Hand-over note, visit to a hotel group

The group wants a delivery robot with three open trays. At night one porter covers reception and every floor, and guests wait half an hour for towels or a meal. Staff load the robot, choose a room on its screen, and it drives there alone. The hotels own the machines and pay for every repair, so their own technician must be able to change a worn wheel with hand tools in half an hour. The battery must come out with the robot standing and loaded.

What it must do:
- Carry 10 kg on each tray. Each takes a 380 x 300 mm service tray, and at least two take things 220 mm tall.
- Drive at 1.2 m/s and run nine hours on a charge, then go to its dock unaided.
- Share a lift with guests: at most 550 mm wide, 600 mm long and 1,350 mm high, and able to turn round within a 750 mm circle.
- Weigh no more than 60 kg empty, as two people lift it into a van.
- Climb 1 in 12 ramps and cross 8 mm lift sills, fully loaded.
- Stop within 0.8 m from full speed on the level with the power cut, and stay put on the ramp.
- Notice a person's foot in front at no more than 25 N, and never drive down an open stair.

It works indoors on carpet and tile. IP20 is enough, but drinks will be spilt on it, and they must not reach the electronics.

We expect 200 a year. The group will pay about 9,000 euros each. Our works is a small builder of service machines: no single tool may cost more than 6,000 euros, and two fitters do all the assembly.

---

**What the loads come to**

I plan for 50 kg empty and 80 kg loaded, 785 N. A 1 in 12 ramp pulls back with 785 x 0.083 = 65 N, and 0.5 m/s² of acceleration adds 40 N. The hardest push on the body is the one that tips it. Loaded, about the middle of a tyre 188 mm out, that is at most 785 x 0.188 / 1.2 = 123 N at the head.

**Turning in a lift**

Two driven wheels sit at mid-length with a castor near each corner, so the robot turns about its own centre and sweeps about 625 mm. Driven wheels at the back with two castors in front would save two castors, but the front corners would sweep about 900 mm.

The castors are 85 mm high. Bolted under a flat plate, they would lift battery and trays with them. Raised bridges over round openings let the 6 mm steel bottom plate lie 32 mm above the floor.

**Driving wheels beside a battery**

The battery lies low along the middle. Between its cage and the tyre's inner face 105 mm remain for motor, brake and suspension. A gearmotor in line with the wheel would have to share that length with the brake and the slide, so the motor goes inside the 150 mm wheel.

Ramp and acceleration together ask (65 + 40) x 0.075 / 2 = 3.9 N m a wheel, against 5.6 N m rated and 12 N m peak. At 0.8 N m/A the peak takes 15 A, which the driver gives. Full speed is 153 rpm.

A spring-applied brake of 4 N m sits beside each hub. Two give 8 / 0.075 = 107 N, so the loaded robot slows at 1.3 m/s² and stops in 0.54 m. With 0.1 s of delay that is 0.66 m. They hold the ramp's 65 N. On slopes the controller keeps to 0.6 m/s, because only 42 N is left there for braking downhill.

**Keeping the tyres loaded**

With six wheels on an uneven floor, rigid driven wheels would lose grip. A swinging arm is the cheap answer. But with a 100 mm arm pivoted at axle height, braking 53 N a wheel shifts its load by 53 x 75 / 100 = 40 N, a fifth. I use a straight vertical slide on two 12 mm rods, with 10 mm of travel each way.

Two springs of 2.6 N/mm, preloaded 31 mm, press with 161 N. With about 39 N of wheel and slide, each tyre carries 200 N. At the foot of the ramp a wheel drops 6.8 mm and still keeps 165 N.

The tyre hangs 68 mm outside the rods. That is 13.6 N m over bushes 36 mm apart on two rods, or 190 N a bush. A sideways scrub of 100 N at the floor raises it to about 330 N, against a rating of 410 N.

At an 8 mm sill the two front castors carry about 190 N and need 0.87 times that, 165 N. This is 6.2 N m a wheel, above the rated torque but within the peak, at a friction of 0.41. The tyres then meet the edge themselves: 200 N x 33.7 mm asks 6.7 N m a wheel, at a friction of 33.7 / 67 = 0.50.

**Seeing the floor and feeling a foot**

A scanner on the head would miss luggage. I part the body from the base by a 26 mm slot, bridged by four 16 mm posts, and the scanner looks out through it. Two rangers above the slot look 18 degrees down and meet the floor 815 mm ahead of the front castors, beyond the 0.66 m stop. They would miss a stair behind the robot, which backs onto its dock, so two more in the rear corners look as far beyond the rear castors.

A rubber bumper on a steel carrier slides back 4 mm against two 8 N springs. Slots with 30 degree ramps turn a sideways push into backward movement. Two switches are held pressed at rest, so a broken wire also stops the robot.

**Trays between two uprights**

Trays on one rear column would hang as cantilevers. A pair of uprights in front and another behind carry both ends of the upper two and leave the sides open for loading. They are 40 x 20 x 2 mm aluminium tube, to save weight. The tipping push, 0.94 m above their feet, gives 29 N m each, about 16 MPa sideways at the bolt holes.

The trays are 4 mm aluminium. With 100 N in the middle of the 282 mm between screw rows, they sag about 0.3 mm; at 2 mm thickness it would be eight times that. The pitch of 264 mm leaves 246 mm clear below the screw tips.

The front uprights lean back 3.8 degrees and carry the head, where the screen slopes 28 degrees with its centre about 1,155 mm up.

**Covers within the tool limit**

Injection moulds for covers of this size would far exceed 6,000 euros each. Base, tub, tower and rear cover are vacuum formed in ABS over single-sided tools, then routed and painted. That asks for draft (2 degrees on the base, 3 on the tub), rounded edges and open backs. Bonded blocks take the screws of the liners and the service panel.

The rear cap gets an aluminium injection tool, whose price has yet to be checked against the limit. The head cap has no tool at all and is sintered in nylon. Most chassis pieces are laser-cut sheet, bent where needed; hubs, axles and rods are turned.

**Bought parts, power and wiring**

Motors, brakes, bearings, castors, scanner, camera, computers, screen and battery are bought. At 25.9 V and 28 Ah the battery's 56 cells hold 725 Wh, enough for 12.5 hours at a mean of 57.8 W. With 20 Ah it would last only 7.2 hours once a fifth of its capacity is lost.

The stop button cuts the drive supply and lets the brakes close without the controller. Each motor cable, 7 mm thick, leaves through the axle's 9 mm bore and has a loop at the slide. One round connector joins base and body. Foam strips, grommets and a rubber collar close most gaps where drinks could run in; the 27 mm hole under the connector still needs a boot.

**Building and mending it**

The fitters start from the bottom plate: castors, rods and slides, wheels, bumper, battery cage, skirts, then posts and deck with its electronics. The base shell goes over them. The body frame is built on the bench and screwed onto the posts. The tall covers hang in keyholes before their screws go in. Trays, service panel and battery come last.

For a wheel, the robot stands on trestles. Four clamp screws let the wheel down through the plate, and six more release the hub with its tyre. The battery slides out at the back behind a hatch with two screws. Fuses and plugs are reached behind the service panel.

**Check against the brief**

- Payload, 10 kg a tray: met by calculation; 100 N gives about 6 MPa in a tray and up to 34 MPa in its rear bracket, which yield above 190.
- Tray size and height: met; 420 x 352 mm flat, 246 mm clear over the two lower trays. The head overhangs the top one.
- Speed: met, 1.2 m/s; 153 rpm at rated torque takes 17 V of 25.9 V.
- Nine hours: 12.5 by calculation with a new battery; to be tested. With a fifth of its capacity lost, 25.9 x 28 x 0.8 / 57.8 = 10.0 hours remain.
- Docking unaided: to be tested.
- Size: met; 466 of 550 wide, 527 of 600 long over the dock contacts, 1,202 of 1,350 high.
- Turning circle: met, 625 of 750 mm.
- Mass: estimated at 50 kg; to be weighed.
- Ramp: met by calculation on tile; 3.9 of 5.6 N m a wheel leaves 44 N for rolling drag, to be measured on carpet.
- Sills: to be tested; they need a friction of 0.50.
- Stopping: met by calculation, 0.66 of 0.8 m, at a friction of 0.27. Holding on the ramp: met, 107 N against 65 N.
- Touch: 16 N from the springs, friction extra; to be tested. Sparing the foot after that is missed: the 4 mm stroke only signals, so the scanner must slow the robot first. Even from 0.1 m/s it runs on 14 mm, and 20 mm down the ramp, so the bumper needs a soft stroke of over 20 mm, yet to be worked out.
- Stairs: to be tested; in front and behind, the rangers watch two spots, not a line. Before release I must find which edges slip past, and add rangers for them.
- IP20 and spills: to be tested once the connector's hole has its boot.
- Wheel change in half an hour: to be tested. The tyre is bonded, so the spare is a whole hub with magnets. One technician also needs a jack to raise 50 kg onto trestles.
- Battery change while standing and loaded: met; behind the hatch the pack passes 6 mm under the shell's rim.
- Price: not costed. Formed covers, cut sheet and bought drive parts serve it.
- Tools up to 6,000 euros each: not shown; forming tools, rear cap tool and rubber moulds need quotes.
- 200 a year with two fitters: not shown; the assembly hours are yet to be added up.

Three weak spots stay open; steadiness and pushing by hand are needs missed. Empty, the robot tips at 77 N or less at the head, below a fifth of its weight. Wheels and castors must move out and the head down, until the tipping edge lies a fifth of the head's height from the centre of mass; the layout within the lift's limits has to be worked out. In an emergency stop it nods on its springs; the sum of how far, and of the grip it leaves the tyres, is still missing. Without power it must be pushed against its brakes, with over 107 N, enough to tip it from the head. Each brake needs a hand release that closes when let go; its lever, and a pull that reaches it from outside past the moving slide, have to be worked out.

The model that follows doesn't have the new stance, the hand releases, the longer bumper stroke or the connector's boot yet. I hold back its release for these four, the nodding and the stair edges.

design.py (build123d, millimetres) builds the pieces and their assembly, and ends with product, the parts list, where each made piece names the folder of its shop programs. Its other words: bodies: what moves as one, the first standing still; joins: how the copies of a body hold; joints: a tree, each at 0 in the pose drawn; stops: copies that meet at the end of a range; followers: pushed along until they touch; rolls: how it runs on the floor; springs: their two ends; cables: drawn only; order: each copy with the way it comes from, and how far; show: about six seconds of the product at work; along: threaded on before the wire is fixed; carries: the load of its use; yearly: how many are made in a year; spec: the ratings, loads, sizes and flows of such a product; drives: what moves each axis; tools: tool points with their payload. Part 1 of 4:

FILE: design.py
"""Hotel delivery robot with three trays. It faces -y; its left side is +x."""

import math
from functools import cache

from build123d import *


def sin(degrees):
    return math.sin(math.radians(degrees))


def cos(degrees):
    return math.cos(math.radians(degrees))


def tan(degrees):
    return math.tan(math.radians(degrees))


def pair(x, *rest):
    return [(x, *rest), (-x, *rest)]


def grid(x, y, centre=(0, 0)):
    return [(centre[0] + i * x, centre[1] + j * y) for i in (1, -1) for j in (-1, 1)]


SIDES = (1, -1)  # left, right
UP, DOWN, FORE, AFT = (0, 0, 1), (0, 0, -1), (0, -1, 0), (0, 1, 0)
ON_FLOOR = (Align.CENTER, Align.CENTER, Align.MIN)
HANGING = (Align.CENTER, Align.CENTER, Align.MAX)

# Metric threads, ISO 261; clearance holes, ISO 273; holes for clinch nuts
PITCH = {2: 0.4, 3: 0.5, 4: 0.7, 5: 0.8, 6: 1, 8: 1.25}
CLEAR = {3: 3.4, 4: 4.5, 5: 5.5, 6: 6.6, 8: 9}
CLINCH_HOLE = {3: 4.2, 4: 5.4, 6: 8.7}
SINK_D = 9  # countersink for ISO 10642 M4
WASHER, ROD_WASHER = (12, 4.3, 1.6), (15, 5.3, 2)  # DIN 7349 M4 and M5, on plastic and over wide holes
STUD_D, STUD_L = 4, 12  # flush-head clinch studs

# Base shell
BASE_HALF, BASE_FRONT, BASE_REAR, BASE_R, BASE_CROWN = 226, -253, 258, 75, 12
BASE_LOW, BASE_TOP, BASE_SHOULDER, BASE_DRAFT, BASE_WALL = 43, 224, 12, 2, 3
ARCH_Y, ARCH_Z, ARCH_SLOPE, ARCH_R = -212, 90, 45, 30  # where the rim rises along the sides
SONAR_X, SONAR_Z, SONAR_PITCH, SONAR_D, SONAR_HOLE = 132, 158, 22, 12, 12.3
LOW_WINDOW, LOW_WINDOW_Z = (34, 21), 96
WINDOW_PLAY, WINDOW_LIP, WINDOW_LIP_T = 0.25, 4, 2

# Service panel, over a hand opening in the back of the base
PANEL, PANEL_T, PANEL_Z, PANEL_SCREWS = (290, 106), 3, 157, grid(134, 30)
OPENING, OPENING_R = (236, 86), 10
CONTACT, CONTACT_T, CONTACT_PITCH, CONTACT_Y, CONTACT_SCREW_X, CONTACT_THREAD = (80, 12), 9, 32, -17, 28, 8.5
CONTACT_BOSS_D, CONTACT_BOSS_H, CONTACT_HOLE = 8, PANEL_T, 8.4
CONTACT_SCREWS, LUG_T = grid(-CONTACT_SCREW_X, CONTACT_PITCH / 2, (0, CONTACT_Y)), 0.8
BUTTON_AT, BUTTON_HOLE = (-60, CONTACT_Y), 16.2  # a 16 mm panel switch
SOCKET, SOCKET_HOLE = (-97, CONTACT_Y), 12.2  # M12 barrel socket
ROCKERS, ROCKER_CUT = [(60, CONTACT_Y), (97, CONTACT_Y)], (28.7, 22)  # main switch and brake release
ROCKER_RIM, ROCKER_DEPTH, ROCKER_TILT, ROCKER_TAB, ROCKER_TABS = (31, 25, 2.2), 17, 8, (0.8, 6.3, 9), grid(5, 5.5, (5, 0))
REAR_SONARS = pair(92, 24)

# Bottom plate and what stands on it
PLATE_Z, PLATE_T = 32, 6
FLOOR = PLATE_Z + PLATE_T
PLATE_HALF, PLATE_FRONT, PLATE_REAR, PLATE_R = 218, -234, 244, 60
WHEEL_NOTCH, BRAKE_NOTCH, AXLE_NOTCH = (158, 77), (137, 52), (92, 28)  # inner end and half length; a wheel comes out downward through all three
CASTOR_X, CASTOR_Y, CASTOR_OPENING = 140, 165, 116
CASTOR_D, CASTOR_W, CASTOR_H, CASTOR_TRAIL, CASTOR_PLATE, CASTOR_BOLTS = 65, 22, 85, 22, 60, 45
MOUNT_T, MOUNT_W, MOUNT_SPAN, MOUNT_HALF, MOUNT_SCREW, MOUNT_R = 4, 62, 113, 75, (69, 16), 8
CASTORS, CASTOR_SCREWS, CASTOR_PLATE_T = grid(CASTOR_X, CASTOR_Y), grid(CASTOR_BOLTS / 2, CASTOR_BOLTS / 2), 2.5
MOUNT_SCREWS = [p for centre in CASTORS for p in grid(*MOUNT_SCREW, centre)]
GLOW, GLOWS, GLOW_HOLES = (10, 180, 3), pair(82, 0), pair(96, -82)
PLATE_SLEEVE, PLATE_SLEEVE_HOLE = (6.2, 4, 8), 6

# Battery: it slides on the plate, out of the back under the shell's rim
BATTERY, BATTERY_PLAY, GRIP, GRIP_Z = (118, 350, 46), 1.5, (80, 24, 16), 26
PAD, PAD_T, PAD_Z, PAD_SQUEEZE = (100, 10), 5, 47, 1.5  # on the hatch; it holds the pack on its plug
BATTERY_REAR = PLATE_REAR - PAD_T + PAD_SQUEEZE
BATTERY_FRONT = BATTERY_REAR - BATTERY[1]
CAGE_W, CAGE_H = BATTERY[0] + 2 * BATTERY_PLAY, BATTERY[2] + BATTERY_PLAY
CAGE_T, CAGE_HALF, CAGE_END, CAGE_FOOT_END, CAGE_GAP = 2, 80, 222, 120, 5
CAGE_FACE, CAGE_TOP = BATTERY_FRONT - CAGE_T, FLOOR + CAGE_H + CAGE_T
CAGE_SCREWS = pair(72, -92) + pair(72, 110)
NOSE, NOSE_Z, NOSE_PLAY, NOSE_FLANGE, NOSE_BACK, NOSE_STUD_X = (24, 12, 14), 64, 0.5, (50, 16, 3), 12, 19  # of the pack's plug
HATCH, HATCH_T, HATCH_Z, HATCH_SCREWS = (162, 54), 2, 61, pair(71, PLATE_REAR)
DRIVER, DRIVER_Y, DRIVER_FLANGE, DRIVER_TERMINAL = (97, 150, 31), 45, 3, (20, 54)  # on the cage, under the fan
DRIVER_STUDS = grid(30, 70, (0, DRIVER_Y))

# Dark skirts behind the shell's raised rim
SKIRT_T, SKIRT_TOP, SKIRT_FOOT, SKIRT_GAP, SKIRT_INSET = 1.5, 100, 19, 3.5, 12
SKIRT_START, SKIRT_END, SKIRT_TAB, SKIRT_REAR_TAB_X = 80, 176, 50, 91
SKIRT_SCREW_YS, SKIRT_REAR_SCREW_XS = (90, 120), (76, 106)
SKIRT_SCREWS = [p for y in SKIRT_SCREW_YS for p in grid(PLATE_HALF - SKIRT_INSET, y)] + [p for x in SKIRT_REAR_SCREW_XS for p in pair(x, PLATE_REAR - SKIRT_INSET)]

# Bumper
BUMPER_LOW, BUMPER_TOP, BUMPER_PROUD, BUMPER_T, BUMPER_END = 27, 41, 7, 8, -72
BUMPER_LIP, BUMPER_TRAVEL, BUMPER_FLOAT, GUIDE_RAMP = 6, 4, 3, 30  # pushed aside, it runs back on the ramps of its slots
CARRIER_Z, CARRIER_T, CARRIER_END, CARRIER_ARM, CARRIER_CLEAR = 29.5, 2, -82, (191, -118), 62
TAB_Y, TAB_HALF, TAB_TOP = -139, 41, 64
GUIDE_D, GUIDE_HEAD, GUIDE_HEAD_T, GUIDE_H, GUIDE_PLAY = 10, 22, 2, 2.8, 0.15
GUIDES = pair(204, -105) + pair(24, -205)
BUMPER_SPRING_X, BUMPER_SPRING_Z, BUMPER_SPRING_D, BUMPER_WIRE = 32, 54, 8, 0.8
BUMPER_SPRING_L = CAGE_FACE - TAB_Y
SWITCH_PITCH, SWITCH_FREE, SWITCH_PRESSED, PLUNGER_X, SWITCH_T = 9.5, 8.9, 0.8, -2.5, 6.4  # it switches at 0.5 and bottoms at 1
SWITCHES = pair(13, TAB_Y - CARRIER_T - SWITCH_FREE + SWITCH_PRESSED)
SWITCH_SCREWS = [(x + i * SWITCH_PITCH / 2, y) for x, y in SWITCHES for i in SIDES]
SWITCH_PLATE, SWITCH_PLATE_T, SWITCH_PLATE_Y, SWITCH_SET = (72, 26), 4, TAB_Y - 18, 1.5
SWITCH_PLATE_SCREWS = pair(29, SWITCH_PLATE_Y - 4)
SWITCH_Z = FLOOR + SWITCH_PLATE_T
PLUNGER_Z = SWITCH_Z + SWITCH_T / 2

# Hub motor; z runs outward along the axle from the tyre's middle
WHEEL_X, TYRE_D, TYRE_W, RIM_D, TREADS = 188, 150, 40, 122, 24
AXLE_Z = TYRE_D / 2
RIM_LIP_D, RIM_LIP_T, HUB_BOSS_D, HUB_END, HUB_FLOOR = 126, 2, 44, 29, 16
ROTOR_D, ROTOR_BORE, STACK, HUB_BORE, MAGNETS, SLOTS = 104, 94, 24, 98, 30, 27
OUTER_BEARING, INNER_BEARING, SEAL = (15, 32, 9), (17, 35, 10), (17, 30, 7)  # 6002, 6003, DIN 3760
HUB_SEAT, COVER_SEAT = OUTER_BEARING[1] - 0.02, INNER_BEARING[1] - 0.02  # N7, as the outer rings turn
HUB_RELIEF_D, HUB_RELIEF = 26, 1.5
COVER_T, COVER_SPIGOT, COVER_END, COVER_PCD, COVER_SCREWS, COVER_THREAD = 4, 3, -36, 113, 6, 10
ENCODER_RING = (38, 52, 2.5)
COLLAR_D, COLLAR, STATOR_SEAT, STATOR_HUB = 22, (-18, -6), 20, 15
AXLE_END, AXLE_FLAT, AXLE_BORE, LEAD_HOLE, LEAD_Z = -90, 6.5, 9, 8, -12
RING_PLAY, SHANK_PLAY, STATOR_PLAY, END_FLOAT = 0.01, 0.02, 0.04, 0.15  # g6, as the inner rings stand still; the stator is keyed and bonded
AXLE_BORE_END = LEAD_Z + LEAD_HOLE / 2 + 1
LEAD_SLEEVE, CABLE_SEAL = (8.2, 6.5, 10), (9.4, 7, 12)  # for three phases of 1 mm2, five Hall and four encoder cores
READER, READER_X, READER_SEAT = (6, 14, 9), sum(ENCODER_RING[:2]) / 4, 1
KEY, KEY_Z, KEY_DEPTH = (6, 14), 3, 3.5  # DIN 6885 A 6 x 6 x 14
LEAD_IN = 0.5

# Holding brake, between hub and slide: its disc floats on a square of the hub's cover, and a plate on the axle's flat holds its body
BRAKE_D, BRAKE_BORE, BRAKE_FACE, BRAKE_L, BRAKE_CHEEK, BRAKE_THREAD = 96, 52, -26, 18, 2, 8
DISC_D, DISC_T, DISC_GAP, DISC_PLAY = 80, 3, 0.1, 0.15
COVER_BOSS_D, COVER_SQUARE, SQUARE_END = 50, 42, -25
TORQUE_PLATE_D, TORQUE_PLATE_T, TORQUE_PLATE_PLAY, BRAKE_PCD = 90, 4, 0.1, 68
BRAKE_BACK = BRAKE_FACE - BRAKE_L
BRAKE_SCREWS = [(BRAKE_PCD / 2 * sin(a), BRAKE_PCD / 2 * cos(a)) for a in (0, 120, 240)]

# Suspension: each wheel's slide runs straight up and down on two rods, so that torque leaves the wheel's load alone.
# The slide's heights count from the axle
SLIDE_X, SLIDE_W, SLIDE_L, SLIDE_LOW, SLIDE_TOP, SLIDE_TRAVEL = 120, 40, 132, -23, 47, 10
AXLE_SEAT, BALL_BUSH, BALL_BUSH_PLAY = INNER_BEARING[0] + 0.02, (21, 12, 30), 0.02  # LM12UU, bonded in H7
CLAMP_L, CLAMP_T, CLAMP_GAP, CLAMP_SCREWS, CLAMP_THREAD = 50, 12, 1, grid(12, 17), 15
RECESS_L, RECESS_Z = CLAMP_L + 2 * CLAMP_GAP, CLAMP_GAP - AXLE_FLAT
ROD_D, ROD_Y, ROD_L, ROD_SPIGOT, ROD_HOLE, ROD_THREAD = BALL_BUSH[1], 46, 121, (9, 5), 9.1, 14
SPRING_D, SPRING_WIRE, SPRING_POCKET, SEAT_D, SEAT_T, SEAT_SPIGOT, SEAT_BORE = 32, 2.4, (33, 4), 34, 3, (26, 3), 12.2
SEAT_RECESS, SEAT_LEAD_IN = (22, 2.5), 1  # a circlip in the recess keeps seat and spring on the rod without the deck
CIRCLIP_T, CIRCLIP_GROOVE, CIRCLIP_BACK, CIRCLIP_LUG, CIRCLIP_GAP, CIRCLIP_EYE = 1, (11.5, 1.1), 1.8, (3.4, 3.3), 3.3, 1.7  # DIN 471 12 x 1
GROOVE_Z = ROD_L - SEAT_RECESS[1] + CIRCLIP_T - CIRCLIP_GROOVE[1]
POCKET_Z = SLIDE_TOP - SPRING_POCKET[1]
SPRING_Z, SEAT_Z = AXLE_Z + POCKET_Z, FLOOR + ROD_L
SPRING_L = SEAT_Z - SEAT_T - SPRING_Z
STOP_D, STOP_BORE = 24, 11.6
REBOUND_L, BUMP_L = AXLE_Z + SLIDE_LOW - SLIDE_TRAVEL - FLOOR, SPRING_L - SEAT_SPIGOT[1] - SLIDE_TRAVEL
RODS = grid(SLIDE_X, ROD_Y)
FLAT_END = SLIDE_X + SLIDE_W / 2 + TORQUE_PLATE_T - WHEEL_X

# Posts and deck
POSTS, LOWER_POST_D, UPPER_POST_D = grid(180, 100), 20, 16
POST_THREAD, POST_STUD, POST_RELIEF_D, TOMMY_D, TOMMY_Z = 18, 16, 6.2, 5, 40
DECK_Z, DECK_T, DECK_HALF, DECK_FRONT, DECK_REAR, DECK_R = SEAT_Z, 2, 194, -150, 192, 12
DECK_TOP = DECK_Z + DECK_T
DECK_CUT, TONGUE_HALF, TONGUE_Y, TONGUE_KNEE, TONGUE_FOOT = (156, 84), 45, -238, 125, 32
SHELL_SCREWS, SHELL_STANDOFF = grid(140, 135), 60
LIDAR, LIDAR_Y, LIDAR_HOOD, LIDAR_HOLE = (60, 48), -185, (58, 52, 32), 61  # scanner body and hood
LIDAR_COLLAR, POST_GROMMET = (70, 56, 3), (22, 15.5, 25, 2.5)  # stretched over hood and posts, they keep what is spilt out of the base
LIDAR_PLATE, LIDAR_PLATE_T, LIDAR_LIFT = (86, 72), 3, 8
LIDAR_SCREWS, LIDAR_FEET = grid(23, 23), grid(36, 20)
LIDAR_PLATE_SCREWS = [(x, LIDAR_Y + y) for x, y in LIDAR_FEET]
RANGER, RANGER_SCREWS, RANGER_TILT, RANGER_DOWN = (36, 22, 10), pair(12, 0), 30, 19  # behind the low window it watches the floor close ahead
COMPUTER, COMPUTER_Y = (120, 100, 38), -75
COMPUTER_SCREWS = grid(66, 35, (0, COMPUTER_Y))
FAN, FAN_Y, FAN_BORE = (60, 15), 45, 57
FAN_SCREWS = grid(25, 25, (0, FAN_Y))
DECK_NUTS = COMPUTER_SCREWS + FAN_SCREWS + LIDAR_PLATE_SCREWS
BOARD, BOARD_Y, BOARD_T, BOARD_LIFT = (240, 104), 136, 1.6, 8
BOARD_HOLES = grid(115, 47) + grid(38, 47)
BOARD_SCREWS = [(x, BOARD_Y + y) for x, y in BOARD_HOLES]
BOARD_Z = DECK_Z + BOARD_LIFT
PLUGS = {"battery": (-104, -36), "drive": (-78, -36), "right brake": (-46, -38), "left brake": (-32, -38), "can": (-16, -43), "computer": (4, -43), "fan": (24, -43), "lidar": (52, -43),
         "drop rangers": (72, -43), "ranger": (88, -43), "left bumper": (102, -43), "right bumper": (110, -32), "body": (110, -12), "left glow": (110, 10), "right glow": (110, 22),
         "main switch": (-74, 45), "dock": (-52, 45), "socket": (-26, 45), "release switch": (10, 45), "power button": (24, 45),
         "right sonar": (52, 45), "left sonar": (67, 45), "right rear sonar": (82, 45), "left rear sonar": (97, 45)}
GROMMETS, GROMMET = pair(70, 45), (25, 20, 29, 2)
LINK, LINK_D, LINK_GROMMET = (0, 212), 20, (32, 27, 36, 2)  # the connector between base and body, which fingers reach through the slot from behind
ROOF_CLIP_X, ROOF_CLIP_YS = 110, (-120, 150)  # they carry the front sonars' leads back to the hand opening

# Body frame
BODY_Z, BODY_T, BODY_HALF, BODY_FRONT, BODY_REAR = 257, 6, 200, -229, 248
BODY_TOP = BODY_Z + BODY_T
BODY_NOTCH = (157, -134)  # in all four corners a ranger looks out through the scanner's slot, from above the scan
DROP_AT, DROP_TILT, DROP_SPLAY, DROP_UP = (178, -140), 18, 5, 11  # each spot lies 815 beyond the castors at its end and 250 from the middle
DROP_BRACKET, DROP_BRACKET_T, DROP_SCREWS = (36, 26, 22), 2, pair(10, 17)  # width, foot and flange
LOWER_POST_L, UPPER_POST_L = DECK_Z - FLOOR, BODY_Z - DECK_TOP
UPRIGHT, UPRIGHT_WALL, UPRIGHT_R, UPRIGHT_X, UPRIGHT_Z = (40, 20), 2, 1, 100, 271
SLEEVE, SLEEVE_L, SLEEVE_PLAY = (10, 6.4), UPRIGHT[1] - UPRIGHT_WALL, 0.1  # they keep screws from crushing the tube; a liner's M4 floats 1.2 each way
FOOT_T, FOOT_TOE, FOOT_L, FOOT_BOLTS, FOOT_SCREW_YS, FOOT_EAR, FOOT_KNEE = 3, 12, (-12, 56), (30, 72), (22, 44), 9, (18, 46)
FOOT_HALF, FOOT_PITCH = UPRIGHT[0] / 2 + FOOT_T, UPRIGHT[0] + FOOT_T  # two like feet are pinned and bolted to each upright on the bench
FOOT_NUTS, FOOT_HOLE = [(0, y) for y in FOOT_SCREW_YS], 7  # ISO 273 coarse: the body plate takes up what tube and bends stray
FOOT_PINS, FOOT_PIN = (16, 86), (4, 2.4, 50)  # ISO 8752 spring pins in jig-drilled holes set each upright's lean
BRACKET_T, BRACKET_W, BRACKET_DROP, BRACKET_BOLT, FRONT_LEG, REAR_LEG, TRAY_SET = 2, 250, 32, 18, 52, 68, 3
CAMERA, CAMERA_Y, CAMERA_SCREW_X, CAMERA_BRACKET = (84, 22, 22), -227, 22, (60, 2, 30)

# Tower: a shallow channel whose back is open. s runs up its front, depth runs back from it.
TOWER_Y, TOWER_Z, LEAN, HEAD_SLOPE = -238, 253, 3.8, 28
TOWER_RUN, BEND_R, HEAD_RUN = 705, 190, 193
BEND = 90 - HEAD_SLOPE - LEAN
HEAD_S = TOWER_RUN + math.radians(BEND) * BEND_R
DEPTH, WALL, FLANK = 47, 3.5, 80  # the corners turn through FLANK degrees
FOOT_SECTION, NECK_SECTION, HEAD_SECTION = (146, 65), (121, 52), (119, 50)  # half of the flat, corner radius
SEAM_S = 66  # below this the rim is upright and meets the tub
BLOCK, BLOCK_D, BLOCK_SEAT, LINER_T, LINER_GAP, LINER_START = 20, 25, (25.2, 1), 3, 0.5, 67  # routed seats place the blocks
INSERT_D, BLOCK_HOLE = 5, 11  # for an M4 heat-set insert
UPRIGHT_BACK = WALL + BLOCK + UPRIGHT[1]
TOWER_SCREW_S, FRONT_UPRIGHT_END = (130, 420, 680), 698
TOWER_SCREWS = [p for s in TOWER_SCREW_S for p in pair(UPRIGHT_X, s)]
TOWER_HANGER_S, REAR_HANGER_S = 480, 410  # each shell hangs by two studs in keyholes of its uprights, between the blocks that bear on them
TOWER_HANGERS, REAR_HANGERS = pair(UPRIGHT_X, TOWER_HANGER_S), pair(UPRIGHT_X, REAR_HANGER_S)
HANGER_NECK, HANGER_HEAD, HANGER_DROP, KEYHOLE_D, KEYHOLE_W = (8, UPRIGHT_WALL + 0.3), (13, 2), 8, 15, 9
TOWER_SEAL, SEAL_PRESS = 8, 2.4  # a square strip on the liner presses on the tub, and shuts the slit between them
BAR, BAR_S = (19, 428), 396  # light bar
DIFFUSER, DIFFUSER_T, DIFFUSER_POCKET = (36, 456), 6, (12, 424, 4)
LIGHT_BOARD, LIGHT_BOARD_TAIL = (32, 476), 20
LIGHT_SCREWS = [(0, -221), (0, 221), (12, -75), (-12, 75)]
CAMERA_WINDOW, CAMERA_S = (76, 18), 47
SPEAKERS, SPEAKER_D, GRILLE_HOLE, GRILLE_PITCH = pair(42, 655), 40, 3.5, 6.5
AERIAL, AERIAL_S = (80, 20, 1), 675
CLIP, CLIP_BORE, CLIP_S = (18, 18, 1.5), 6.5, (160, 380, 580)  # on the inner side of one front and one rear upright
CAP_T, CAP_ROUND, CAP_LIP, GLUE_LINE = 5, 4, 4, 0.1

# Head; places are measured up its slope
SCREEN, SCREEN_UP, SCREEN_PLAY = (220, 138), 91, 0.3
BEZEL, BEZEL_T, BEZEL_R, BEZEL_ROUND, SCREEN_R = (252, 184), 4, 20, 3, 2
BEZEL_BOW, BEZEL_LOW_R = 4, 26  # its lower edge bows out in the middle, and draws in as much at the corners
DISPLAY, DISPLAY_FRONT, SCREEN_BAR, SCREEN_BAR_UPS = (232, 148), 1, (180, 10, 10), (9, 177)
DISPLAY_BACK = WALL + SCREEN_BAR[2]
SCREEN_BRACKET_W, SCREEN_BRACKET_T, GASKET_T = 204, 2, 1.5
SCREEN_SCREWS = [p for up in SCREEN_BAR_UPS for p in pair(75, up)]
LINER_POSTS = grid(92, 50, (0, SCREEN_UP))
HEAD_BOARD, HEAD_BOARD_LIFT = (120, 80), 8
HEAD_BOARD_SCREWS = grid(56, 36, (0, SCREEN_UP))
FLEX_SLOT, FLEX_UP = (40, 8), 34

# Tub, trays and rear upright
TUB_HALF, TUB_REAR, TUB_NOSE, TUB_FRONT_R, TUB_REAR_R = 222, 258, -242, 110, 70
TUB_LOW, TUB_TOP, TUB_FRONT, TUB_DRAFT, TUB_EDGE, TUB_WALL = 250, 316, -186, 3, 5, 3
TUB_WINDOW, TUB_WINDOWS, TUB_WINDOW_R = (72, 24), pair(94, 218), 7  # the tub stays shut over the connector
TUB_PORT_D = 20  # under the bottom tray, over the four screws that hold the body on the base
TRAY_PITCH, TRAY_T, TRAY_HALF, TRAY_FRONT, TRAY_REAR = 264, 4, 210, -150, 202
TRAY_LIP, TRAY_LIP_ANGLE, TRAY_LIP_YS, TRAY_LIP_R, TRAY_FRONT_R, TRAY_REAR_R, MAT_T = 15, 45, (-104, 184), 6, 42, 14, 2
TRAY_ZS = [TUB_TOP + k * TRAY_PITCH for k in range(3)]
TRAY_SCREW_X, TRAY_SCREW_YS = 112, (-132, 150)
TRAY_SCREWS = [p for y in TRAY_SCREW_YS for p in pair(TRAY_SCREW_X, y)]
REAR_Y, REAR_H, REAR_FOOT_SECTION, REAR_TOP_SECTION = 250, 681, (135, 65), (115, 50)
REAR_CAP_H, REAR_CAP_ROUND, REAR_CAP_WALL, REAR_CAP_DRAFT, REAR_CAP_LIP, REAR_CAP_RIBS, LINER_R = 20, 15, 3, 2, 9, 100, 16
REAR_SCREW_S, REAR_UPRIGHT_END, STOP_DEPTH = (70, 350, 630), 650, 28
REAR_SCREWS = [p for s in REAR_SCREW_S for p in pair(UPRIGHT_X, s)]
LINER_SEAL_T, LINER_FOOT = 2, 1.5  # a strip under the rear liner stops what is spilt


def frame(origin, z, x=None):
    """A place whose z axis points along z."""
    return Location(Plane(origin, x or ((0, 1, 0) if abs(z[0]) > 0.9 else (1, 0, 0)), z))


def spine(s):
    """The tower's section plane at s: x across, y back into the shell, z onward."""
    turn = min(max(s - TOWER_RUN, 0) / BEND_R, math.radians(BEND))
    a, rest = math.degrees(turn), max(s - HEAD_S, 0)
    return Plane((0, BEND_R * (1 - cos(a)) + rest * sin(a), min(s, TOWER_RUN) + BEND_R * sin(a) + rest * cos(a)), (1, 0, 0), (0, sin(a), cos(a)))


def tower_s(z, depth):
    """The s at which a line at this depth reaches the height z."""
    return (z - TOWER_Z + depth * sin(LEAN)) / cos(LEAN)


def tower_y(z, depth):
    return TOWER_Y + tower_s(z, depth) * sin(LEAN) + depth * cos(LEAN)


def base_front(x, z, wall=0):
    """The y of the base shell's crowned front."""
    radius = (BASE_HALF ** 2 + BASE_CROWN ** 2) / (2 * BASE_CROWN)
    return BASE_FRONT + radius - math.sqrt((radius - wall - (z - BASE_LOW) * tan(BASE_DRAFT)) ** 2 - x * x)


TOWER = Location((0, TOWER_Y, TOWER_Z), (-LEAN, 0, 0))
HEAD = TOWER * Location(spine(HEAD_S))
REAR = Location((0, REAR_Y, TUB_TOP), (0, 0, 180))
SERVICE = frame((0, BASE_REAR - (PANEL_Z - BASE_LOW) * tan(BASE_DRAFT), PANEL_Z), (0, cos(BASE_DRAFT), sin(BASE_DRAFT)), (-1, 0, 0))
RANGER_SEAT = Location((0, TONGUE_Y + DECK_T / 2, TONGUE_KNEE), (90 + RANGER_TILT, 0, 0)) * Pos(0, -RANGER_DOWN, DECK_T / 2)
HEAD_END = spine(HEAD_S + HEAD_RUN).origin.Y
LINER_END = HEAD_RUN - DEPTH / tan(BEND) - LINER_GAP
UPRIGHT_MID = UPRIGHT_BACK - UPRIGHT[1] / 2
FRONT_FOOT_Y = tower_y(BODY_TOP + sum(FOOT_BOLTS) / 2, UPRIGHT_MID)
REAR_FOOT_Y = REAR_Y - UPRIGHT_MID
FOOT_XS = [x + dx for x, in pair(UPRIGHT_X) for dx in (0, FOOT_PITCH)]
FOOT_SCREWS = [(x, FRONT_FOOT_Y + y) for x in FOOT_XS for y in FOOT_SCREW_YS] + [(-x, REAR_FOOT_Y - y) for x in FOOT_XS for y in FOOT_SCREW_YS]
DROPS = [Location((side * DROP_AT[0], y, BODY_Z), (0, 0, turn)) for side in SIDES for y, turn in ((DROP_AT[1], side * DROP_SPLAY), (-DROP_AT[1], 180 - side * DROP_SPLAY))]
DROP_SEAT = Location((0, 0, -DROP_BRACKET_T / 2), (90 + DROP_TILT, 0, 0)) * Pos(0, DROP_UP, DROP_BRACKET_T / 2)
DROP_TAPS = [tuple((place * Pos(*p)).position)[:2] for place in DROPS for p in DROP_SCREWS]
CAMERA_Z = TOWER_Z + CAMERA_S * cos(LEAN)
CAMERA_BACK = CAMERA_Y + CAMERA[1]
CAMERA_FEET = pair(CAMERA_SCREW_X, CAMERA_BACK + 20)
FRONT_BRACKET_S = [tower_s(z, UPRIGHT_BACK) for z in TRAY_ZS[1:]]
FRONT_BRACKET_YS = [tower_y(z, UPRIGHT_BACK) for z in TRAY_ZS[1:]]
REAR_BRACKET_S = [z - TUB_TOP for z in TRAY_ZS[1:]]
REAR_BRACKET_Y = REAR_Y - UPRIGHT_BACK
FRONT_UPRIGHT_START, REAR_UPRIGHT_START = round(tower_s(UPRIGHT_Z, UPRIGHT_MID)), UPRIGHT_Z - TUB_TOP


# Sketches and cutters that several pieces share

def bent(points, t, r=None):
    """The section of a bent sheet along its middle line, with inner radius r."""
    r, line = r or t, [Vector(*p) for p in points]
    ways = [(b - a).normalized() for a, b in zip(line, line[1:])]
    sides, corners = ([], []), []
    for p, a, b in zip(line, [ways[0], *ways], [*ways, ways[-1]]):
        out = Vector(-a.Y - b.Y, a.X + b.X) / (1 + a.dot(b)) * (t / 2)
        for side, sign in zip(sides, SIDES):
            side.append(p + out * sign)
            if (a - b).length > 1e-9:
                corners.append((side[-1], r if sign * a.cross(b).Z > 0 else r + t))
    with BuildSketch() as section:
        Polygon(*sides[1], *sides[0][::-1], align=None)
        for corner, radius in corners:
            fillet(section.vertices().sort_by_distance(corner)[0], radius)
    return section.sketch


def outline(corners):
    """A polygon through (x, y) or (x, y, radius) corners, counterclockwise."""
    with BuildSketch() as shape:
        Polygon(*[c[:2] for c in corners], align=None)
        for x, y, radius in (c for c in corners if len(c) > 2):
            fillet(shape.vertices().sort_by_distance((x, y, 0))[0], radius)
    return shape.sketch


def mirrored(corners):
    """The corners of the +x half of an outline, and those of the other half."""
    return [*corners, *[(-c[0], *c[1:]) for c in corners[::-1]]]


def turned(profile):
    """A solid of revolution about z through (radius, z) points."""
    with BuildPart() as body:
        with BuildSketch(Plane.XZ):
            Polygon(*profile, align=None)
        revolve(axis=Axis.Z)
    return body.part


def tap_drill_depth(d, depth):
    return depth + 3 * PITCH[d]


def tapped(d, depth):
    """A blind tapped hole that goes down from z = 0."""
    core, floor = (d - PITCH[d]) / 2, -tap_drill_depth(d, depth)
    return turned([(0, 0), (0, floor - core * tan(20)), (core, floor), (core, -depth), (d / 2, -depth), (d / 2, 0)])


def tube(outer, inner, length):
    return turned([(inner / 2, 0), (outer / 2, 0), (outer / 2, length), (inner / 2, length)])


def block_seats(points):
    """Shallow round seats inside the front of an upright's shell, at (x, s)."""
    with BuildPart() as seats:
        with Locations(*[frame((x, WALL - BLOCK_SEAT[1], s), AFT) for x, s in points]):
            Cylinder(BLOCK_SEAT[0] / 2, 2 * BLOCK_SEAT[1], align=ON_FLOOR)
    return seats.part


def reach(section, depth, wall=0):
    """Half of a channel's width at this depth."""
    flat, r = section
    knee = r - (r - wall) * cos(FLANK)
    if depth < knee:
        return flat + math.sqrt((r - wall) ** 2 - (r - depth) ** 2)
    return flat + (r - wall) * sin(FLANK) + (depth - knee) / tan(FLANK)


def channel(section, depth, wall=0):
    """The filled section of tower and rear upright: a flat, two round corners and two short flanks."""
    flat, r = section
    end = (reach(section, depth, wall), depth)
    knee = min(end, (flat + (r - wall) * sin(FLANK), r - (r - wall) * cos(FLANK)))
    flank = [knee, end] if knee != end else [end]
    with BuildSketch() as shape:
        with BuildLine():
            Line((-flat, wall), (flat, wall))
            RadiusArc((flat, wall), knee, wall - r)
            Polyline(*mirrored(flank))
            RadiusArc((-knee[0], knee[1]), (-flat, wall), wall - r)
        make_face()
    return shape.sketch


def between(a, b, share):
    return tuple(u + (v - u) * share for u, v in zip(a, b))


def tower_section(s):
    if s <= TOWER_RUN:
        return between(FOOT_SECTION, NECK_SECTION, s / TOWER_RUN)
    return between(NECK_SECTION, HEAD_SECTION, 1 - (1 - min((s - TOWER_RUN) / (HEAD_S - TOWER_RUN), 1)) ** 3)


def rear_section(s):
    return between(REAR_FOOT_SECTION, REAR_TOP_SECTION, s / REAR_H)


# Skin

@cache
def base_body(wall=0, below=0):
    grow = below * tan(BASE_DRAFT) - wall
    with BuildPart() as body:
        with BuildSketch(Plane.XY.offset(BASE_LOW - below)) as plan:
            with BuildLine():
                Polyline((BASE_HALF, BASE_FRONT + BASE_CROWN), (BASE_HALF, BASE_REAR), (-BASE_HALF, BASE_REAR), (-BASE_HALF, BASE_FRONT + BASE_CROWN))
                ThreePointArc((-BASE_HALF, BASE_FRONT + BASE_CROWN), (0, BASE_FRONT), (BASE_HALF, BASE_FRONT + BASE_CROWN))
            make_face()
            fillet(plan.vertices(), BASE_R)
            if grow:
                offset(amount=grow)
        extrude(amount=BASE_TOP - wall - BASE_LOW + below, dir=UP, taper=BASE_DRAFT)
        fillet(body.edges().group_by(Axis.Z)[-1], BASE_SHOULDER - wall)
    return body.part


SONAR_HOLES = [(x + i * SONAR_PITCH / 2, SONAR_Z) for x in (SONAR_X, -SONAR_X) for i in SIDES]
BASE_TOP_HOLES = [(p, POST_GROMMET[0]) for p in POSTS] + [(p, CLEAR[4]) for p in SHELL_SCREWS] + [((0, LIDAR_Y), LIDAR_HOLE), (LINK, LINK_GROMMET[0])]


def make_base_shell():
    rise = ARCH_Z - BASE_LOW
    with BuildPart() as shell:
        add(base_body())
        add(base_body(BASE_WALL, 5), mode=Mode.SUBTRACT)
        arch = outline([(ARCH_Y - 10 / tan(ARCH_SLOPE), BASE_LOW - 10), (BASE_REAR + 10, BASE_LOW - 10), (BASE_REAR + 10, ARCH_Z), (ARCH_Y + rise / tan(ARCH_SLOPE), ARCH_Z, ARCH_R)])
        extrude(Plane.YZ * arch, BASE_HALF + 10, both=True, mode=Mode.SUBTRACT)
        with BuildSketch(Plane.XZ.offset(-BASE_FRONT)):
            with Locations((0, LOW_WINDOW_Z)):
                SlotOverall(*LOW_WINDOW)
            with Locations(*SONAR_HOLES):
                Circle(SONAR_HOLE / 2)
        extrude(amount=-25, mode=Mode.SUBTRACT)
        with BuildSketch(Plane.XY.offset(BASE_TOP)):
            for centre, d in BASE_TOP_HOLES:
                with Locations(centre):
                    Circle(d / 2)
        extrude(amount=-2 * BASE_WALL, mode=Mode.SUBTRACT)
        with BuildSketch(Plane.XZ.offset(-BASE_REAR)):
            with Locations((0, PANEL_Z)):
                RectangleRounded(*OPENING, OPENING_R)
        extrude(amount=25, mode=Mode.SUBTRACT)
        with Locations(SERVICE), Locations(*PANEL_SCREWS):
            Hole(CLEAR[4] / 2, 2 * BASE_WALL)
    return shell.part


def make_lidar_collar():
    return tube(*LIDAR_COLLAR)


def pane_sheet(wall):
    return math.ceil(wall + WINDOW_LIP_T)


def window(size, wall):
    """A tinted pane that fills an opening from inside; its lip lies below z = 0. Both faces are the sheet's own gloss."""
    with BuildPart() as pane:
        with BuildSketch():
            SlotOverall(*(v + 2 * WINDOW_LIP for v in size))
        extrude(amount=wall - pane_sheet(wall))
        with BuildSketch():
            SlotOverall(*(v - 2 * WINDOW_PLAY for v in size))
        extrude(amount=wall)
    return pane.part


def make_low_window():
    return window(LOW_WINDOW, BASE_WALL)


def make_camera_window():
    return window(CAMERA_WINDOW, WALL)


@cache
def tower_body(wall=0, depth=60, over=0):
    def section(s):
        return spine(s) * channel(tower_section(s), depth, wall)

    with BuildPart() as body:
        loft([section(-over), section(TOWER_RUN)])
        loft([section(TOWER_RUN + (HEAD_S - TOWER_RUN) * k / 8) for k in range(9)])
        loft([section(HEAD_S), section(HEAD_S + HEAD_RUN + over)])
    return body.part


def behind(depth, over, flare=0):
    """From the side: all that lies deeper than depth behind the tower's front. Below the seam the line goes deeper by flare a millimetre."""
    def point(s, d=depth):
        p = spine(s).from_local_coords((0, d, 0))
        return p.Y, p.Z

    foot, top = point(-over, depth + (SEAM_S + over) * flare), point(HEAD_S + HEAD_RUN + over)
    with BuildSketch(Plane.YZ) as side:
        with BuildLine():
            Polyline(point(HEAD_S), top, (top[0] + 10, top[1]), (top[0] + 10, foot[1]), foot, point(SEAM_S), point(TOWER_RUN))
            ThreePointArc(point(TOWER_RUN), point((TOWER_RUN + HEAD_S) / 2), point(HEAD_S))
        make_face()
    return side.sketch


def tower_openings():
    """For camera, light bar and display, from the foot up, seen square to the tower's front."""
    low = spine(HEAD_S + SCREEN_UP - DISPLAY[1] / 2 - 1).from_local_coords((0, WALL, 0)).Z
    high = spine(HEAD_S + SCREEN_UP + DISPLAY[1] / 2 + 1).origin.Z
    with BuildSketch(Plane.XZ) as openings:
        with Locations((0, CAMERA_S)):
            SlotOverall(*CAMERA_WINDOW)
        with Locations((0, BAR_S)):
            SlotOverall(BAR[1], BAR[0], rotation=90)
        with Locations((0, (high + low) / 2)):
            RectangleRounded(DISPLAY[0] + 4, high - low + 1, 4.5)
    return openings.sketch.faces().sort_by(Axis.Z)


def make_tower_shell():
    with BuildPart() as shell:
        add(tower_body())
        add(tower_body(WALL, 64, 2), mode=Mode.SUBTRACT)
        extrude(behind(DEPTH, 10, tan(LEAN)), 250, both=True, mode=Mode.SUBTRACT)
        split(bisect_by=Plane.XZ.offset(-HEAD_END))
        for opening in tower_openings():
            extrude(opening, HEAD_END, dir=AFT, mode=Mode.SUBTRACT)
        add(block_seats(TOWER_SCREWS + TOWER_HANGERS), mode=Mode.SUBTRACT)
    return shell.part


def make_head_cap():
    """Closes the head's end; y = HEAD_END is the joint, and two lips reach into the shell's corners."""
    with BuildPart() as cap:
        with BuildPart(mode=Mode.PRIVATE) as head:
            extrude(spine(HEAD_S) * channel(HEAD_SECTION, DEPTH), HEAD_RUN + 20)
            split(bisect_by=Plane.XZ.offset(-HEAD_END))
        extrude(head.faces().sort_by(Axis.Y)[-1], CAP_T)
        fillet(cap.faces().sort_by(Axis.Y)[-1].edges().sort_by(Axis.Z)[1:], CAP_ROUND)
        with BuildPart() as lips:
            extrude(spine(HEAD_S) * channel(HEAD_SECTION, UPRIGHT_BACK - 1, WALL + 0.3), HEAD_RUN + 20)
            split(bisect_by=Plane.XZ.offset(-HEAD_END))
            extrude(lips.faces().sort_by(Axis.Y)[-1], -CAP_LIP, mode=Mode.INTERSECT)
            Box(SCREEN_BRACKET_W + 40, 4 * HEAD_END, 4 * HEAD_S, mode=Mode.SUBTRACT)
    return cap.part


def bezel_outline():
    x, y = (v / 2 for v in BEZEL)
    with BuildSketch() as shape:
        with BuildLine():
            Polyline(*mirrored([(x, BEZEL_BOW - y), (x, y)]))
            ThreePointArc((-x, BEZEL_BOW - y), (0, -y - BEZEL_BOW), (x, BEZEL_BOW - y))
        make_face()
        fillet(shape.vertices().group_by(Axis.Y)[0], BEZEL_LOW_R)
        fillet(shape.vertices().group_by(Axis.Y)[-1], BEZEL_R)
    return shape.sketch


def make_bezel():
    with BuildPart() as bezel:
        extrude(bezel_outline(), BEZEL_T, dir=UP)
        fillet(bezel.edges().group_by(Axis.Z)[-1], BEZEL_ROUND)
        with BuildSketch():
            RectangleRounded(*(v + 2 * SCREEN_PLAY for v in SCREEN), SCREEN_R + SCREEN_PLAY)
        extrude(amount=BEZEL_T, mode=Mode.SUBTRACT)
    return bezel.part


def make_diffuser():
    with BuildPart() as diffuser:
        with BuildSketch():
            RectangleRounded(*DIFFUSER, 6)
        extrude(amount=-DIFFUSER_T)
        with BuildSketch():
            SlotOverall(BAR[1] - 2 * WINDOW_PLAY, BAR[0] - 2 * WINDOW_PLAY, rotation=90)
        extrude(amount=WALL + 0.5)
        with BuildSketch(Plane.XY.offset(-DIFFUSER_T)):  # room for the LEDs
            SlotOverall(DIFFUSER_POCKET[1], DIFFUSER_POCKET[0], rotation=90)
        extrude(amount=DIFFUSER_POCKET[2], mode=Mode.SUBTRACT)
        with Locations(*LIGHT_SCREWS):  # for M3 inserts
            Hole(4 / 2)
    return diffuser.part


def grille():
    """Hole centres over one speaker: a hexagon of nineteen."""
    return [(GRILLE_PITCH * (i + j / 2), GRILLE_PITCH * j * sin(60)) for i in range(-2, 3) for j in range(-2, 3) if abs(i + j) <= 2]


def bracket_windows(tops):
    with BuildSketch() as windows:
        with Locations(*[(0, s + 1.5 - (BRACKET_DROP + 3) / 2) for s in tops]):
            RectangleRounded(BRACKET_W + 2, BRACKET_DROP + 3, 1.5)
    return windows.sketch


def make_tower_liner():
    def width(s):
        return reach(tower_section(s), UPRIGHT_BACK, WALL) - LINER_GAP, spine(s).from_local_coords((0, UPRIGHT_BACK, 0)).Z

    middle = UPRIGHT_BACK + LINER_T / 2
    end = spine(HEAD_S + LINER_END).from_local_coords((0, middle, 0))
    side = bent([(middle, LINER_START), (middle, TOWER_RUN + (BEND_R - middle) * tan(BEND / 2)), (end.Y, end.Z)], LINER_T, BEND_R - UPRIGHT_BACK - LINER_T)
    edge = [width(LINER_START), width(TOWER_RUN), (width(HEAD_S)[0], width(TOWER_RUN + 70)[1]), (width(HEAD_S)[0], end.Z + 10)]
    with BuildPart() as liner:
        extrude(Plane.YZ * side, 250, both=True)
        extrude(Plane.XZ * outline(mirrored(edge)), -HEAD_END, mode=Mode.INTERSECT)
        with BuildSketch(Plane.XZ):
            add(bracket_windows(FRONT_BRACKET_S))
            with Locations(*TOWER_SCREWS):
                Circle(CLEAR[6] / 2)
            with Locations(*SPEAKERS), Locations(*grille()):
                Circle(GRILLE_HOLE / 2)
        extrude(amount=-DEPTH, mode=Mode.SUBTRACT)
        with BuildSketch(Plane(Location(spine(HEAD_S)) * Location(Plane.XZ))):
            with Locations(*LINER_POSTS):
                Circle(CLEAR[3] / 2)
        extrude(amount=-DEPTH, mode=Mode.SUBTRACT)
    return liner.part


TOWER_SEAL_S = tower_s(TUB_TOP - SEAL_PRESS, UPRIGHT_BACK + LINER_T + TOWER_SEAL / 2)
TOWER_SEAL_HALF = math.floor(reach(tower_section(LINER_START), UPRIGHT_BACK, WALL) - LINER_GAP)


def make_tower_seal():
    with BuildPart() as seal:
        Box(2 * TOWER_SEAL_HALF, TOWER_SEAL, TOWER_SEAL)
    return seal.part


@cache
def rear_body(wall=0, depth=60, over=0):
    with BuildPart() as body:
        loft([Plane.XY.offset(s) * channel(rear_section(s), depth, wall) for s in (-over, REAR_H + over)])
    return body.part


def make_rear_cover():
    with BuildPart() as cover:
        add(rear_body())
        add(rear_body(WALL, 64, 2), mode=Mode.SUBTRACT)
        split(bisect_by=Plane.XZ.offset(-DEPTH))
        split(bisect_by=Plane.XY.offset(LINER_GAP))
        add(block_seats(REAR_SCREWS + REAR_HANGERS), mode=Mode.SUBTRACT)
    return cover.part


def rear_liner_half(s):
    return reach(rear_section(s), UPRIGHT_BACK, WALL) - LINER_GAP


def rear_liner_outline(grow=0):
    return outline(mirrored([(rear_liner_half(LINER_FOOT) + grow, LINER_FOOT), (rear_liner_half(REAR_H) + grow, REAR_H - LINER_GAP + grow, LINER_R)]))


def make_rear_liner():
    with BuildPart() as liner:
        with BuildSketch():
            add(rear_liner_outline())
            add(bracket_windows(REAR_BRACKET_S), mode=Mode.SUBTRACT)
            with Locations(*REAR_SCREWS):
                Circle(CLEAR[6] / 2, mode=Mode.SUBTRACT)
        extrude(amount=LINER_T)
    return liner.part


def make_liner_seal():
    return block((2 * math.floor(rear_liner_half(LINER_FOOT)), LINER_T, LINER_SEAL_T))


def rear_cap_body(wall=0):
    with BuildPart() as body:
        extrude(channel(REAR_TOP_SECTION, 2 * DEPTH, wall), REAR_CAP_H - wall, dir=UP, taper=REAR_CAP_DRAFT)
        fillet(body.faces().sort_by(Axis.Z)[-1].edges().sort_by(Axis.Y)[:-1], REAR_CAP_ROUND - wall)
        split(bisect_by=Plane((0, DEPTH - wall, 0), z_dir=(0, -cos(REAR_CAP_DRAFT), -sin(REAR_CAP_DRAFT))))
    return body.part


def make_rear_cap():
    """The rounded top of the rear upright, which carries the stop button; z = 0 is the joint."""
    ear_front, ear_t = DEPTH - LINER_GAP, REAR_CAP_WALL - LINER_GAP
    with BuildPart() as cap:
        add(rear_cap_body())
        add(rear_cap_body(REAR_CAP_WALL), mode=Mode.SUBTRACT)
        with BuildPart():  # two ears fill the liner's round corners
            with BuildSketch():
                with Locations((0, ear_front - ear_t / 2)):
                    Rectangle(2 * reach(REAR_TOP_SECTION, UPRIGHT_BACK, WALL + 0.2), ear_t)
            extrude(amount=-REAR_CAP_LIP, taper=1)
            extrude(Plane((0, UPRIGHT_BACK - LINER_GAP, -REAR_H), (1, 0, 0), FORE) * rear_liner_outline(LINER_GAP), -DEPTH, mode=Mode.SUBTRACT)
        with BuildPart():  # two ribs stiffen the top and reach into the cover
            with BuildSketch(Plane.XY.offset(REAR_CAP_H)):
                with GridLocations(REAR_CAP_RIBS, 1, 2, 1), Locations((0, DEPTH / 2)):
                    Rectangle(2.2, DEPTH)
            extrude(amount=-REAR_CAP_H - REAR_CAP_LIP, taper=0.7)
            with BuildPart(mode=Mode.INTERSECT):
                add(rear_cap_body(REAR_CAP_WALL - 1))
                with BuildSketch():
                    with Locations((0, (WALL + UPRIGHT_BACK) / 2)):
                        Rectangle(2 * REAR_CAP_RIBS, UPRIGHT_BACK - WALL - 0.6)
                extrude(amount=-REAR_CAP_LIP, taper=3)
        with Locations((0, STOP_DEPTH, 0)):
            Hole(BUTTON_HOLE / 2)
    return cap.part


@cache
def tub_body(wall=0, below=0):
    grow = below * tan(TUB_DRAFT) - wall
    plan = outline(mirrored([(TUB_HALF + grow, TUB_NOSE - grow, TUB_FRONT_R + grow), (TUB_HALF + grow, TUB_REAR + grow, TUB_REAR_R + grow)]))
    with BuildPart() as body:
        extrude(Plane.XY.offset(TUB_LOW - below) * plan, TUB_TOP - wall - TUB_LOW + below, taper=TUB_DRAFT)
        fillet(body.edges().group_by(Axis.Z)[-1], TUB_EDGE + TUB_WALL - wall)
    return body.part


def make_tub():
    with BuildPart() as tub:
        add(tub_body())
        add(tub_body(TUB_WALL, 5), mode=Mode.SUBTRACT)
        split(bisect_by=Plane.XZ.offset(-TUB_FRONT), keep=Keep.BOTTOM)
        with BuildSketch(Plane.XY.offset(TUB_TOP)):
            with Locations(*TUB_WINDOWS):
                RectangleRounded(*TUB_WINDOW, TUB_WINDOW_R)
            with Locations(*TRAY_SCREWS):
                Circle(CLEAR[4] / 2)
            with Locations(*POSTS):
                Circle(TUB_PORT_D / 2)
        extrude(amount=-2 * TUB_WALL, mode=Mode.SUBTRACT)
    return tub.part


def tray_sheet(t, lift, inset):
    """A sheet with both sides turned up, whose underside lies lift above the tray's; the tray and its mat share the bends' centres."""
    radius = 2 * TRAY_T - lift - t
    knee = TRAY_HALF + (radius + t / 2) * tan(TRAY_LIP_ANGLE / 2)
    lip = TRAY_LIP - inset + knee - TRAY_HALF
    tip = (knee + lip * cos(TRAY_LIP_ANGLE), t / 2 + lip * sin(TRAY_LIP_ANGLE))
    with BuildPart() as sheet:
        extrude(outline(mirrored([(TRAY_HALF, TRAY_FRONT + inset, TRAY_FRONT_R), (TRAY_HALF, TRAY_REAR - inset, TRAY_REAR_R)])), t)
        section = bent([(-tip[0], tip[1]), (-knee, t / 2), (knee, t / 2), tip], t, radius)
        extrude(Plane.XZ.offset(inset - TRAY_LIP_YS[1]) * section, TRAY_LIP_YS[1] - TRAY_LIP_YS[0] - 2 * inset)
        fillet([e for e in sheet.edges() if abs(e.length - t) < 0.01 and abs(abs(e.center().X) - tip[0]) < 0.01], TRAY_LIP_R - inset)
    return sheet.part


def make_tray():
    with BuildPart() as tray:
        add(tray_sheet(TRAY_T, 0, 0))
        with Locations(*[(x, y, TRAY_T) for x, y in TRAY_SCREWS]):
            CounterSinkHole(CLEAR[4] / 2, SINK_D / 2, TRAY_T, 90)
    return tray.part

def make_mat():
    return tray_sheet(MAT_T, TRAY_T, 0.5)


def bumper_outline(inset, end):
    half, front = BASE_HALF + BUMPER_PROUD - inset, BASE_FRONT - BUMPER_PROUD + inset
    with BuildSketch() as plan:
        with BuildLine():
            Polyline((half, front + BASE_CROWN), (half, end), (-half, end), (-half, front + BASE_CROWN))
            ThreePointArc((-half, front + BASE_CROWN), (0, front), (half, front + BASE_CROWN))
        make_face()
        fillet(plan.vertices().group_by(Axis.Y)[0], BASE_R + BUMPER_PROUD - inset)
    return plan.sketch


def make_bumper():
    with BuildPart() as bumper:
        extrude(Plane.XY.offset(BUMPER_LOW) * bumper_outline(0, BUMPER_END), BUMPER_TOP - BUMPER_LOW, dir=UP)
        fillet([e for z in (0, -1) for e in bumper.edges().group_by(Axis.Z)[z] if e.center().Y < BUMPER_END - 1], 3)
        extrude(Plane.XY.offset(CARRIER_Z) * bumper_outline(BUMPER_T, 0), BUMPER_TOP, dir=UP, mode=Mode.SUBTRACT)
        extrude(bumper_outline(BUMPER_T + BUMPER_LIP, 0), BUMPER_TOP, dir=UP, mode=Mode.SUBTRACT)
    return bumper.part


def skirt_tab(wall, way):
    """The section of a foot that is bent in from a wall whose outer face lies at way * wall."""
    middle = way * (wall - SKIRT_T / 2)
    return bent([(way * (wall - SKIRT_FOOT), SKIRT_T / 2), (middle, SKIRT_T / 2), (middle, SKIRT_GAP + 5)], SKIRT_T)


def make_left_skirt():
    with BuildPart() as skirt:
        with BuildSketch(Plane.YZ.offset(PLATE_HALF - SKIRT_T / 2)):
            add(outline([(-SKIRT_END, SKIRT_GAP, 3), (-SKIRT_START, SKIRT_GAP), (-SKIRT_START, SKIRT_TOP - FLOOR, 3), (-SKIRT_END, SKIRT_TOP - FLOOR, 3)]))
        extrude(amount=SKIRT_T / 2, both=True)
        extrude(Plane.XZ.offset(SKIRT_START) * skirt_tab(PLATE_HALF, 1), SKIRT_TAB)
        with Locations(*[(PLATE_HALF - SKIRT_INSET, -y) for y in SKIRT_SCREW_YS]):
            Hole(CLEAR[4] / 2, 2 * SKIRT_T)
    return skirt.part


def make_right_skirt():
    return mirror(make_left_skirt(), Plane.YZ)


def make_rear_skirt():
    x, y = PLATE_HALF - SKIRT_T / 2, PLATE_REAR - SKIRT_T / 2
    with BuildPart() as skirt:
        extrude(Plane.XY.offset(SKIRT_GAP) * bent([(x, SKIRT_START), (x, y), (-x, y), (-x, SKIRT_START)], SKIRT_T, PLATE_R - SKIRT_T), SKIRT_TOP - FLOOR - SKIRT_GAP)
        for side in SIDES:
            extrude(Plane.XZ.offset(-SKIRT_START) * skirt_tab(PLATE_HALF, side), -SKIRT_TAB)
            extrude(Plane.YZ.offset(side * SKIRT_REAR_TAB_X) * skirt_tab(PLATE_REAR, 1), SKIRT_TAB / 2, both=True)
        with BuildSketch(Plane.XZ.offset(-y)):  # the battery's doorway
            RectangleRounded(CAGE_W, 2 * CAGE_H, 3)
            with Locations(*[(x, HATCH_Z - FLOOR) for x, _ in HATCH_SCREWS]):
                Circle(CLINCH_HOLE[4] / 2)
        extrude(amount=SKIRT_T, both=True, mode=Mode.SUBTRACT)
        with Locations(*[p for p in SKIRT_SCREWS if p[1] > 0]):
            Hole(CLEAR[4] / 2, 2 * SKIRT_T)
    return skirt.part


def make_contact_panel():
    eyes = [(x + i * SONAR_PITCH / 2, y) for x, y in REAR_SONARS for i in SIDES]
    with BuildPart() as panel:
        with BuildSketch():
            RectangleRounded(*PANEL, 12)
            for centres, d in [(CONTACT_SCREWS, CONTACT_HOLE), ([BUTTON_AT], BUTTON_HOLE), ([SOCKET], SOCKET_HOLE), (eyes, SONAR_HOLE), (PANEL_SCREWS, CLEAR[5])]:
                with Locations(*centres):
                    Circle(d / 2, mode=Mode.SUBTRACT)
            with Locations(*ROCKERS):
                Rectangle(*ROCKER_CUT, mode=Mode.SUBTRACT)
        extrude(amount=PANEL_T)
    return panel.part


def make_dock_contact():
    """Its bosses reach through the panel, so that the lead's screw clamps metal on metal."""
    with BuildPart() as bar:
        with BuildSketch():
            SlotOverall(*CONTACT)
        extrude(amount=CONTACT_T)
        chamfer(bar.edges().group_by(Axis.Z)[-1], 1)
        with Locations(*pair(CONTACT_SCREW_X, 0)):
            Cylinder(CONTACT_BOSS_D / 2, CONTACT_BOSS_H, align=HANGING)
        with Locations(*[frame(p, DOWN) for p in pair(CONTACT_SCREW_X, 0, -CONTACT_BOSS_H)]):
            add(tapped(4, CONTACT_THREAD), mode=Mode.SUBTRACT)
    return bar.part


# Chassis

PLATE_TAPS = {4: SKIRT_SCREWS + SWITCH_PLATE_SCREWS + CAGE_SCREWS, 5: MOUNT_SCREWS + GUIDES}


def make_bottom_plate():
    notch = [(*AXLE_NOTCH, 8), (BRAKE_NOTCH[0], AXLE_NOTCH[1], 3), (*BRAKE_NOTCH, 3), (WHEEL_NOTCH[0], BRAKE_NOTCH[1], 3), (*WHEEL_NOTCH, 8), (PLATE_HALF, WHEEL_NOTCH[1], 3)]
    half = [(PLATE_HALF, PLATE_FRONT, PLATE_R), *[(x, -y, r) for x, y, r in notch[::-1]], *notch, (PLATE_HALF, PLATE_REAR, PLATE_R)]
    with BuildPart() as plate:
        with BuildSketch():
            add(outline(mirrored(half)))
            with Locations(*CASTORS):
                Circle(CASTOR_OPENING / 2, mode=Mode.SUBTRACT)
            with Locations((0, TAB_Y - CARRIER_T + STUD_L / 2)):  # the bumper's tab comes up through here, with its studs
                RectangleRounded(2 * (TAB_HALF + BUMPER_FLOAT + 1), STUD_L + 3, 1, mode=Mode.SUBTRACT)
            with Locations(*POSTS):
                Circle(CLEAR[8] / 2, mode=Mode.SUBTRACT)
            with Locations(*RODS):
                Circle(ROD_HOLE / 2, mode=Mode.SUBTRACT)
            with Locations(*GLOW_HOLES):
                Circle(PLATE_SLEEVE_HOLE / 2, mode=Mode.SUBTRACT)
        extrude(amount=PLATE_T)
        for d, centres in PLATE_TAPS.items():
            with Locations(*centres):
                Hole(d / 2)
    return plate.part


def hat(half, span, height, t):
    """The section of a bridge with two feet; span and height are inside."""
    leg = span / 2 + t / 2
    return bent([(-half, t / 2), (-leg, t / 2), (-leg, height + t / 2), (leg, height + t / 2), (leg, t / 2), (half, t / 2)], t)


def make_castor_mount():
    with BuildPart() as mount:
        extrude(Plane.XZ * hat(MOUNT_HALF, MOUNT_SPAN, CASTOR_H - FLOOR, MOUNT_T), MOUNT_W / 2, both=True)
        fillet([e for k in (0, -1) for e in mount.edges().filter_by(Axis.Z).group_by(Axis.X)[k]], MOUNT_R)
        with Locations(*grid(*MOUNT_SCREW)):
            Hole(CLEAR[5] / 2)
        with GridLocations(CASTOR_BOLTS, CASTOR_BOLTS, 2, 2):
            Hole(CLINCH_HOLE[6] / 2)
    return mount.part


def trough(width, height, t):
    """The section of a U that stands on z = 0; width is inside."""
    leg = width / 2 + t / 2
    return bent([(-leg, height), (-leg, t / 2), (leg, t / 2), (leg, height)], t)


def make_wheel_slide():
    """The axle lies in the seat of its underside, flat down."""
    with BuildPart() as slide:
        with BuildSketch(Plane.YZ):
            with Locations((0, (SLIDE_LOW + SLIDE_TOP) / 2)):
                Rectangle(SLIDE_L, SLIDE_TOP - SLIDE_LOW)
            Circle(AXLE_SEAT / 2, mode=Mode.SUBTRACT)
            for width, top in ((AXLE_SEAT, 0), (RECESS_L, RECESS_Z)):
                with Locations((0, top)):
                    Rectangle(width, -SLIDE_LOW, align=(Align.CENTER, Align.MAX), mode=Mode.SUBTRACT)
        extrude(amount=SLIDE_W / 2, both=True)
        with Locations(*[(0, side * ROD_Y) for side in SIDES]):
            with Locations((0, 0, POCKET_Z)):
                Cylinder(SPRING_POCKET[0] / 2, SPRING_POCKET[1], align=ON_FLOOR, mode=Mode.SUBTRACT)
            with Locations((0, 0, POCKET_Z), frame((0, 0, SLIDE_LOW), DOWN)):
                CounterSinkHole(BALL_BUSH[0] / 2, BALL_BUSH[0] / 2 + LEAD_IN, POCKET_Z - SLIDE_LOW, 90)
        with Locations(*[frame((x, y, RECESS_Z), DOWN) for x, y in CLAMP_SCREWS]):
            add(tapped(6, CLAMP_THREAD), mode=Mode.SUBTRACT)
    return slide.part


def make_axle_clamp():
    """Bears on the axle's flat, and draws the axle up into its seat."""
    with BuildPart() as clamp:
        Box(SLIDE_W, CLAMP_L, CLAMP_T, align=HANGING)
        with Locations(*CLAMP_SCREWS):
            Hole(CLEAR[6] / 2)
    return clamp.part


def rod_spigot():
    """From the rod's lower end up to its shoulder, which stands on z = 0."""
    r, length = ROD_SPIGOT[0] / 2, ROD_SPIGOT[1]
    return [(r - LEAD_IN, -length), (r, LEAD_IN - length), (r, 0)]
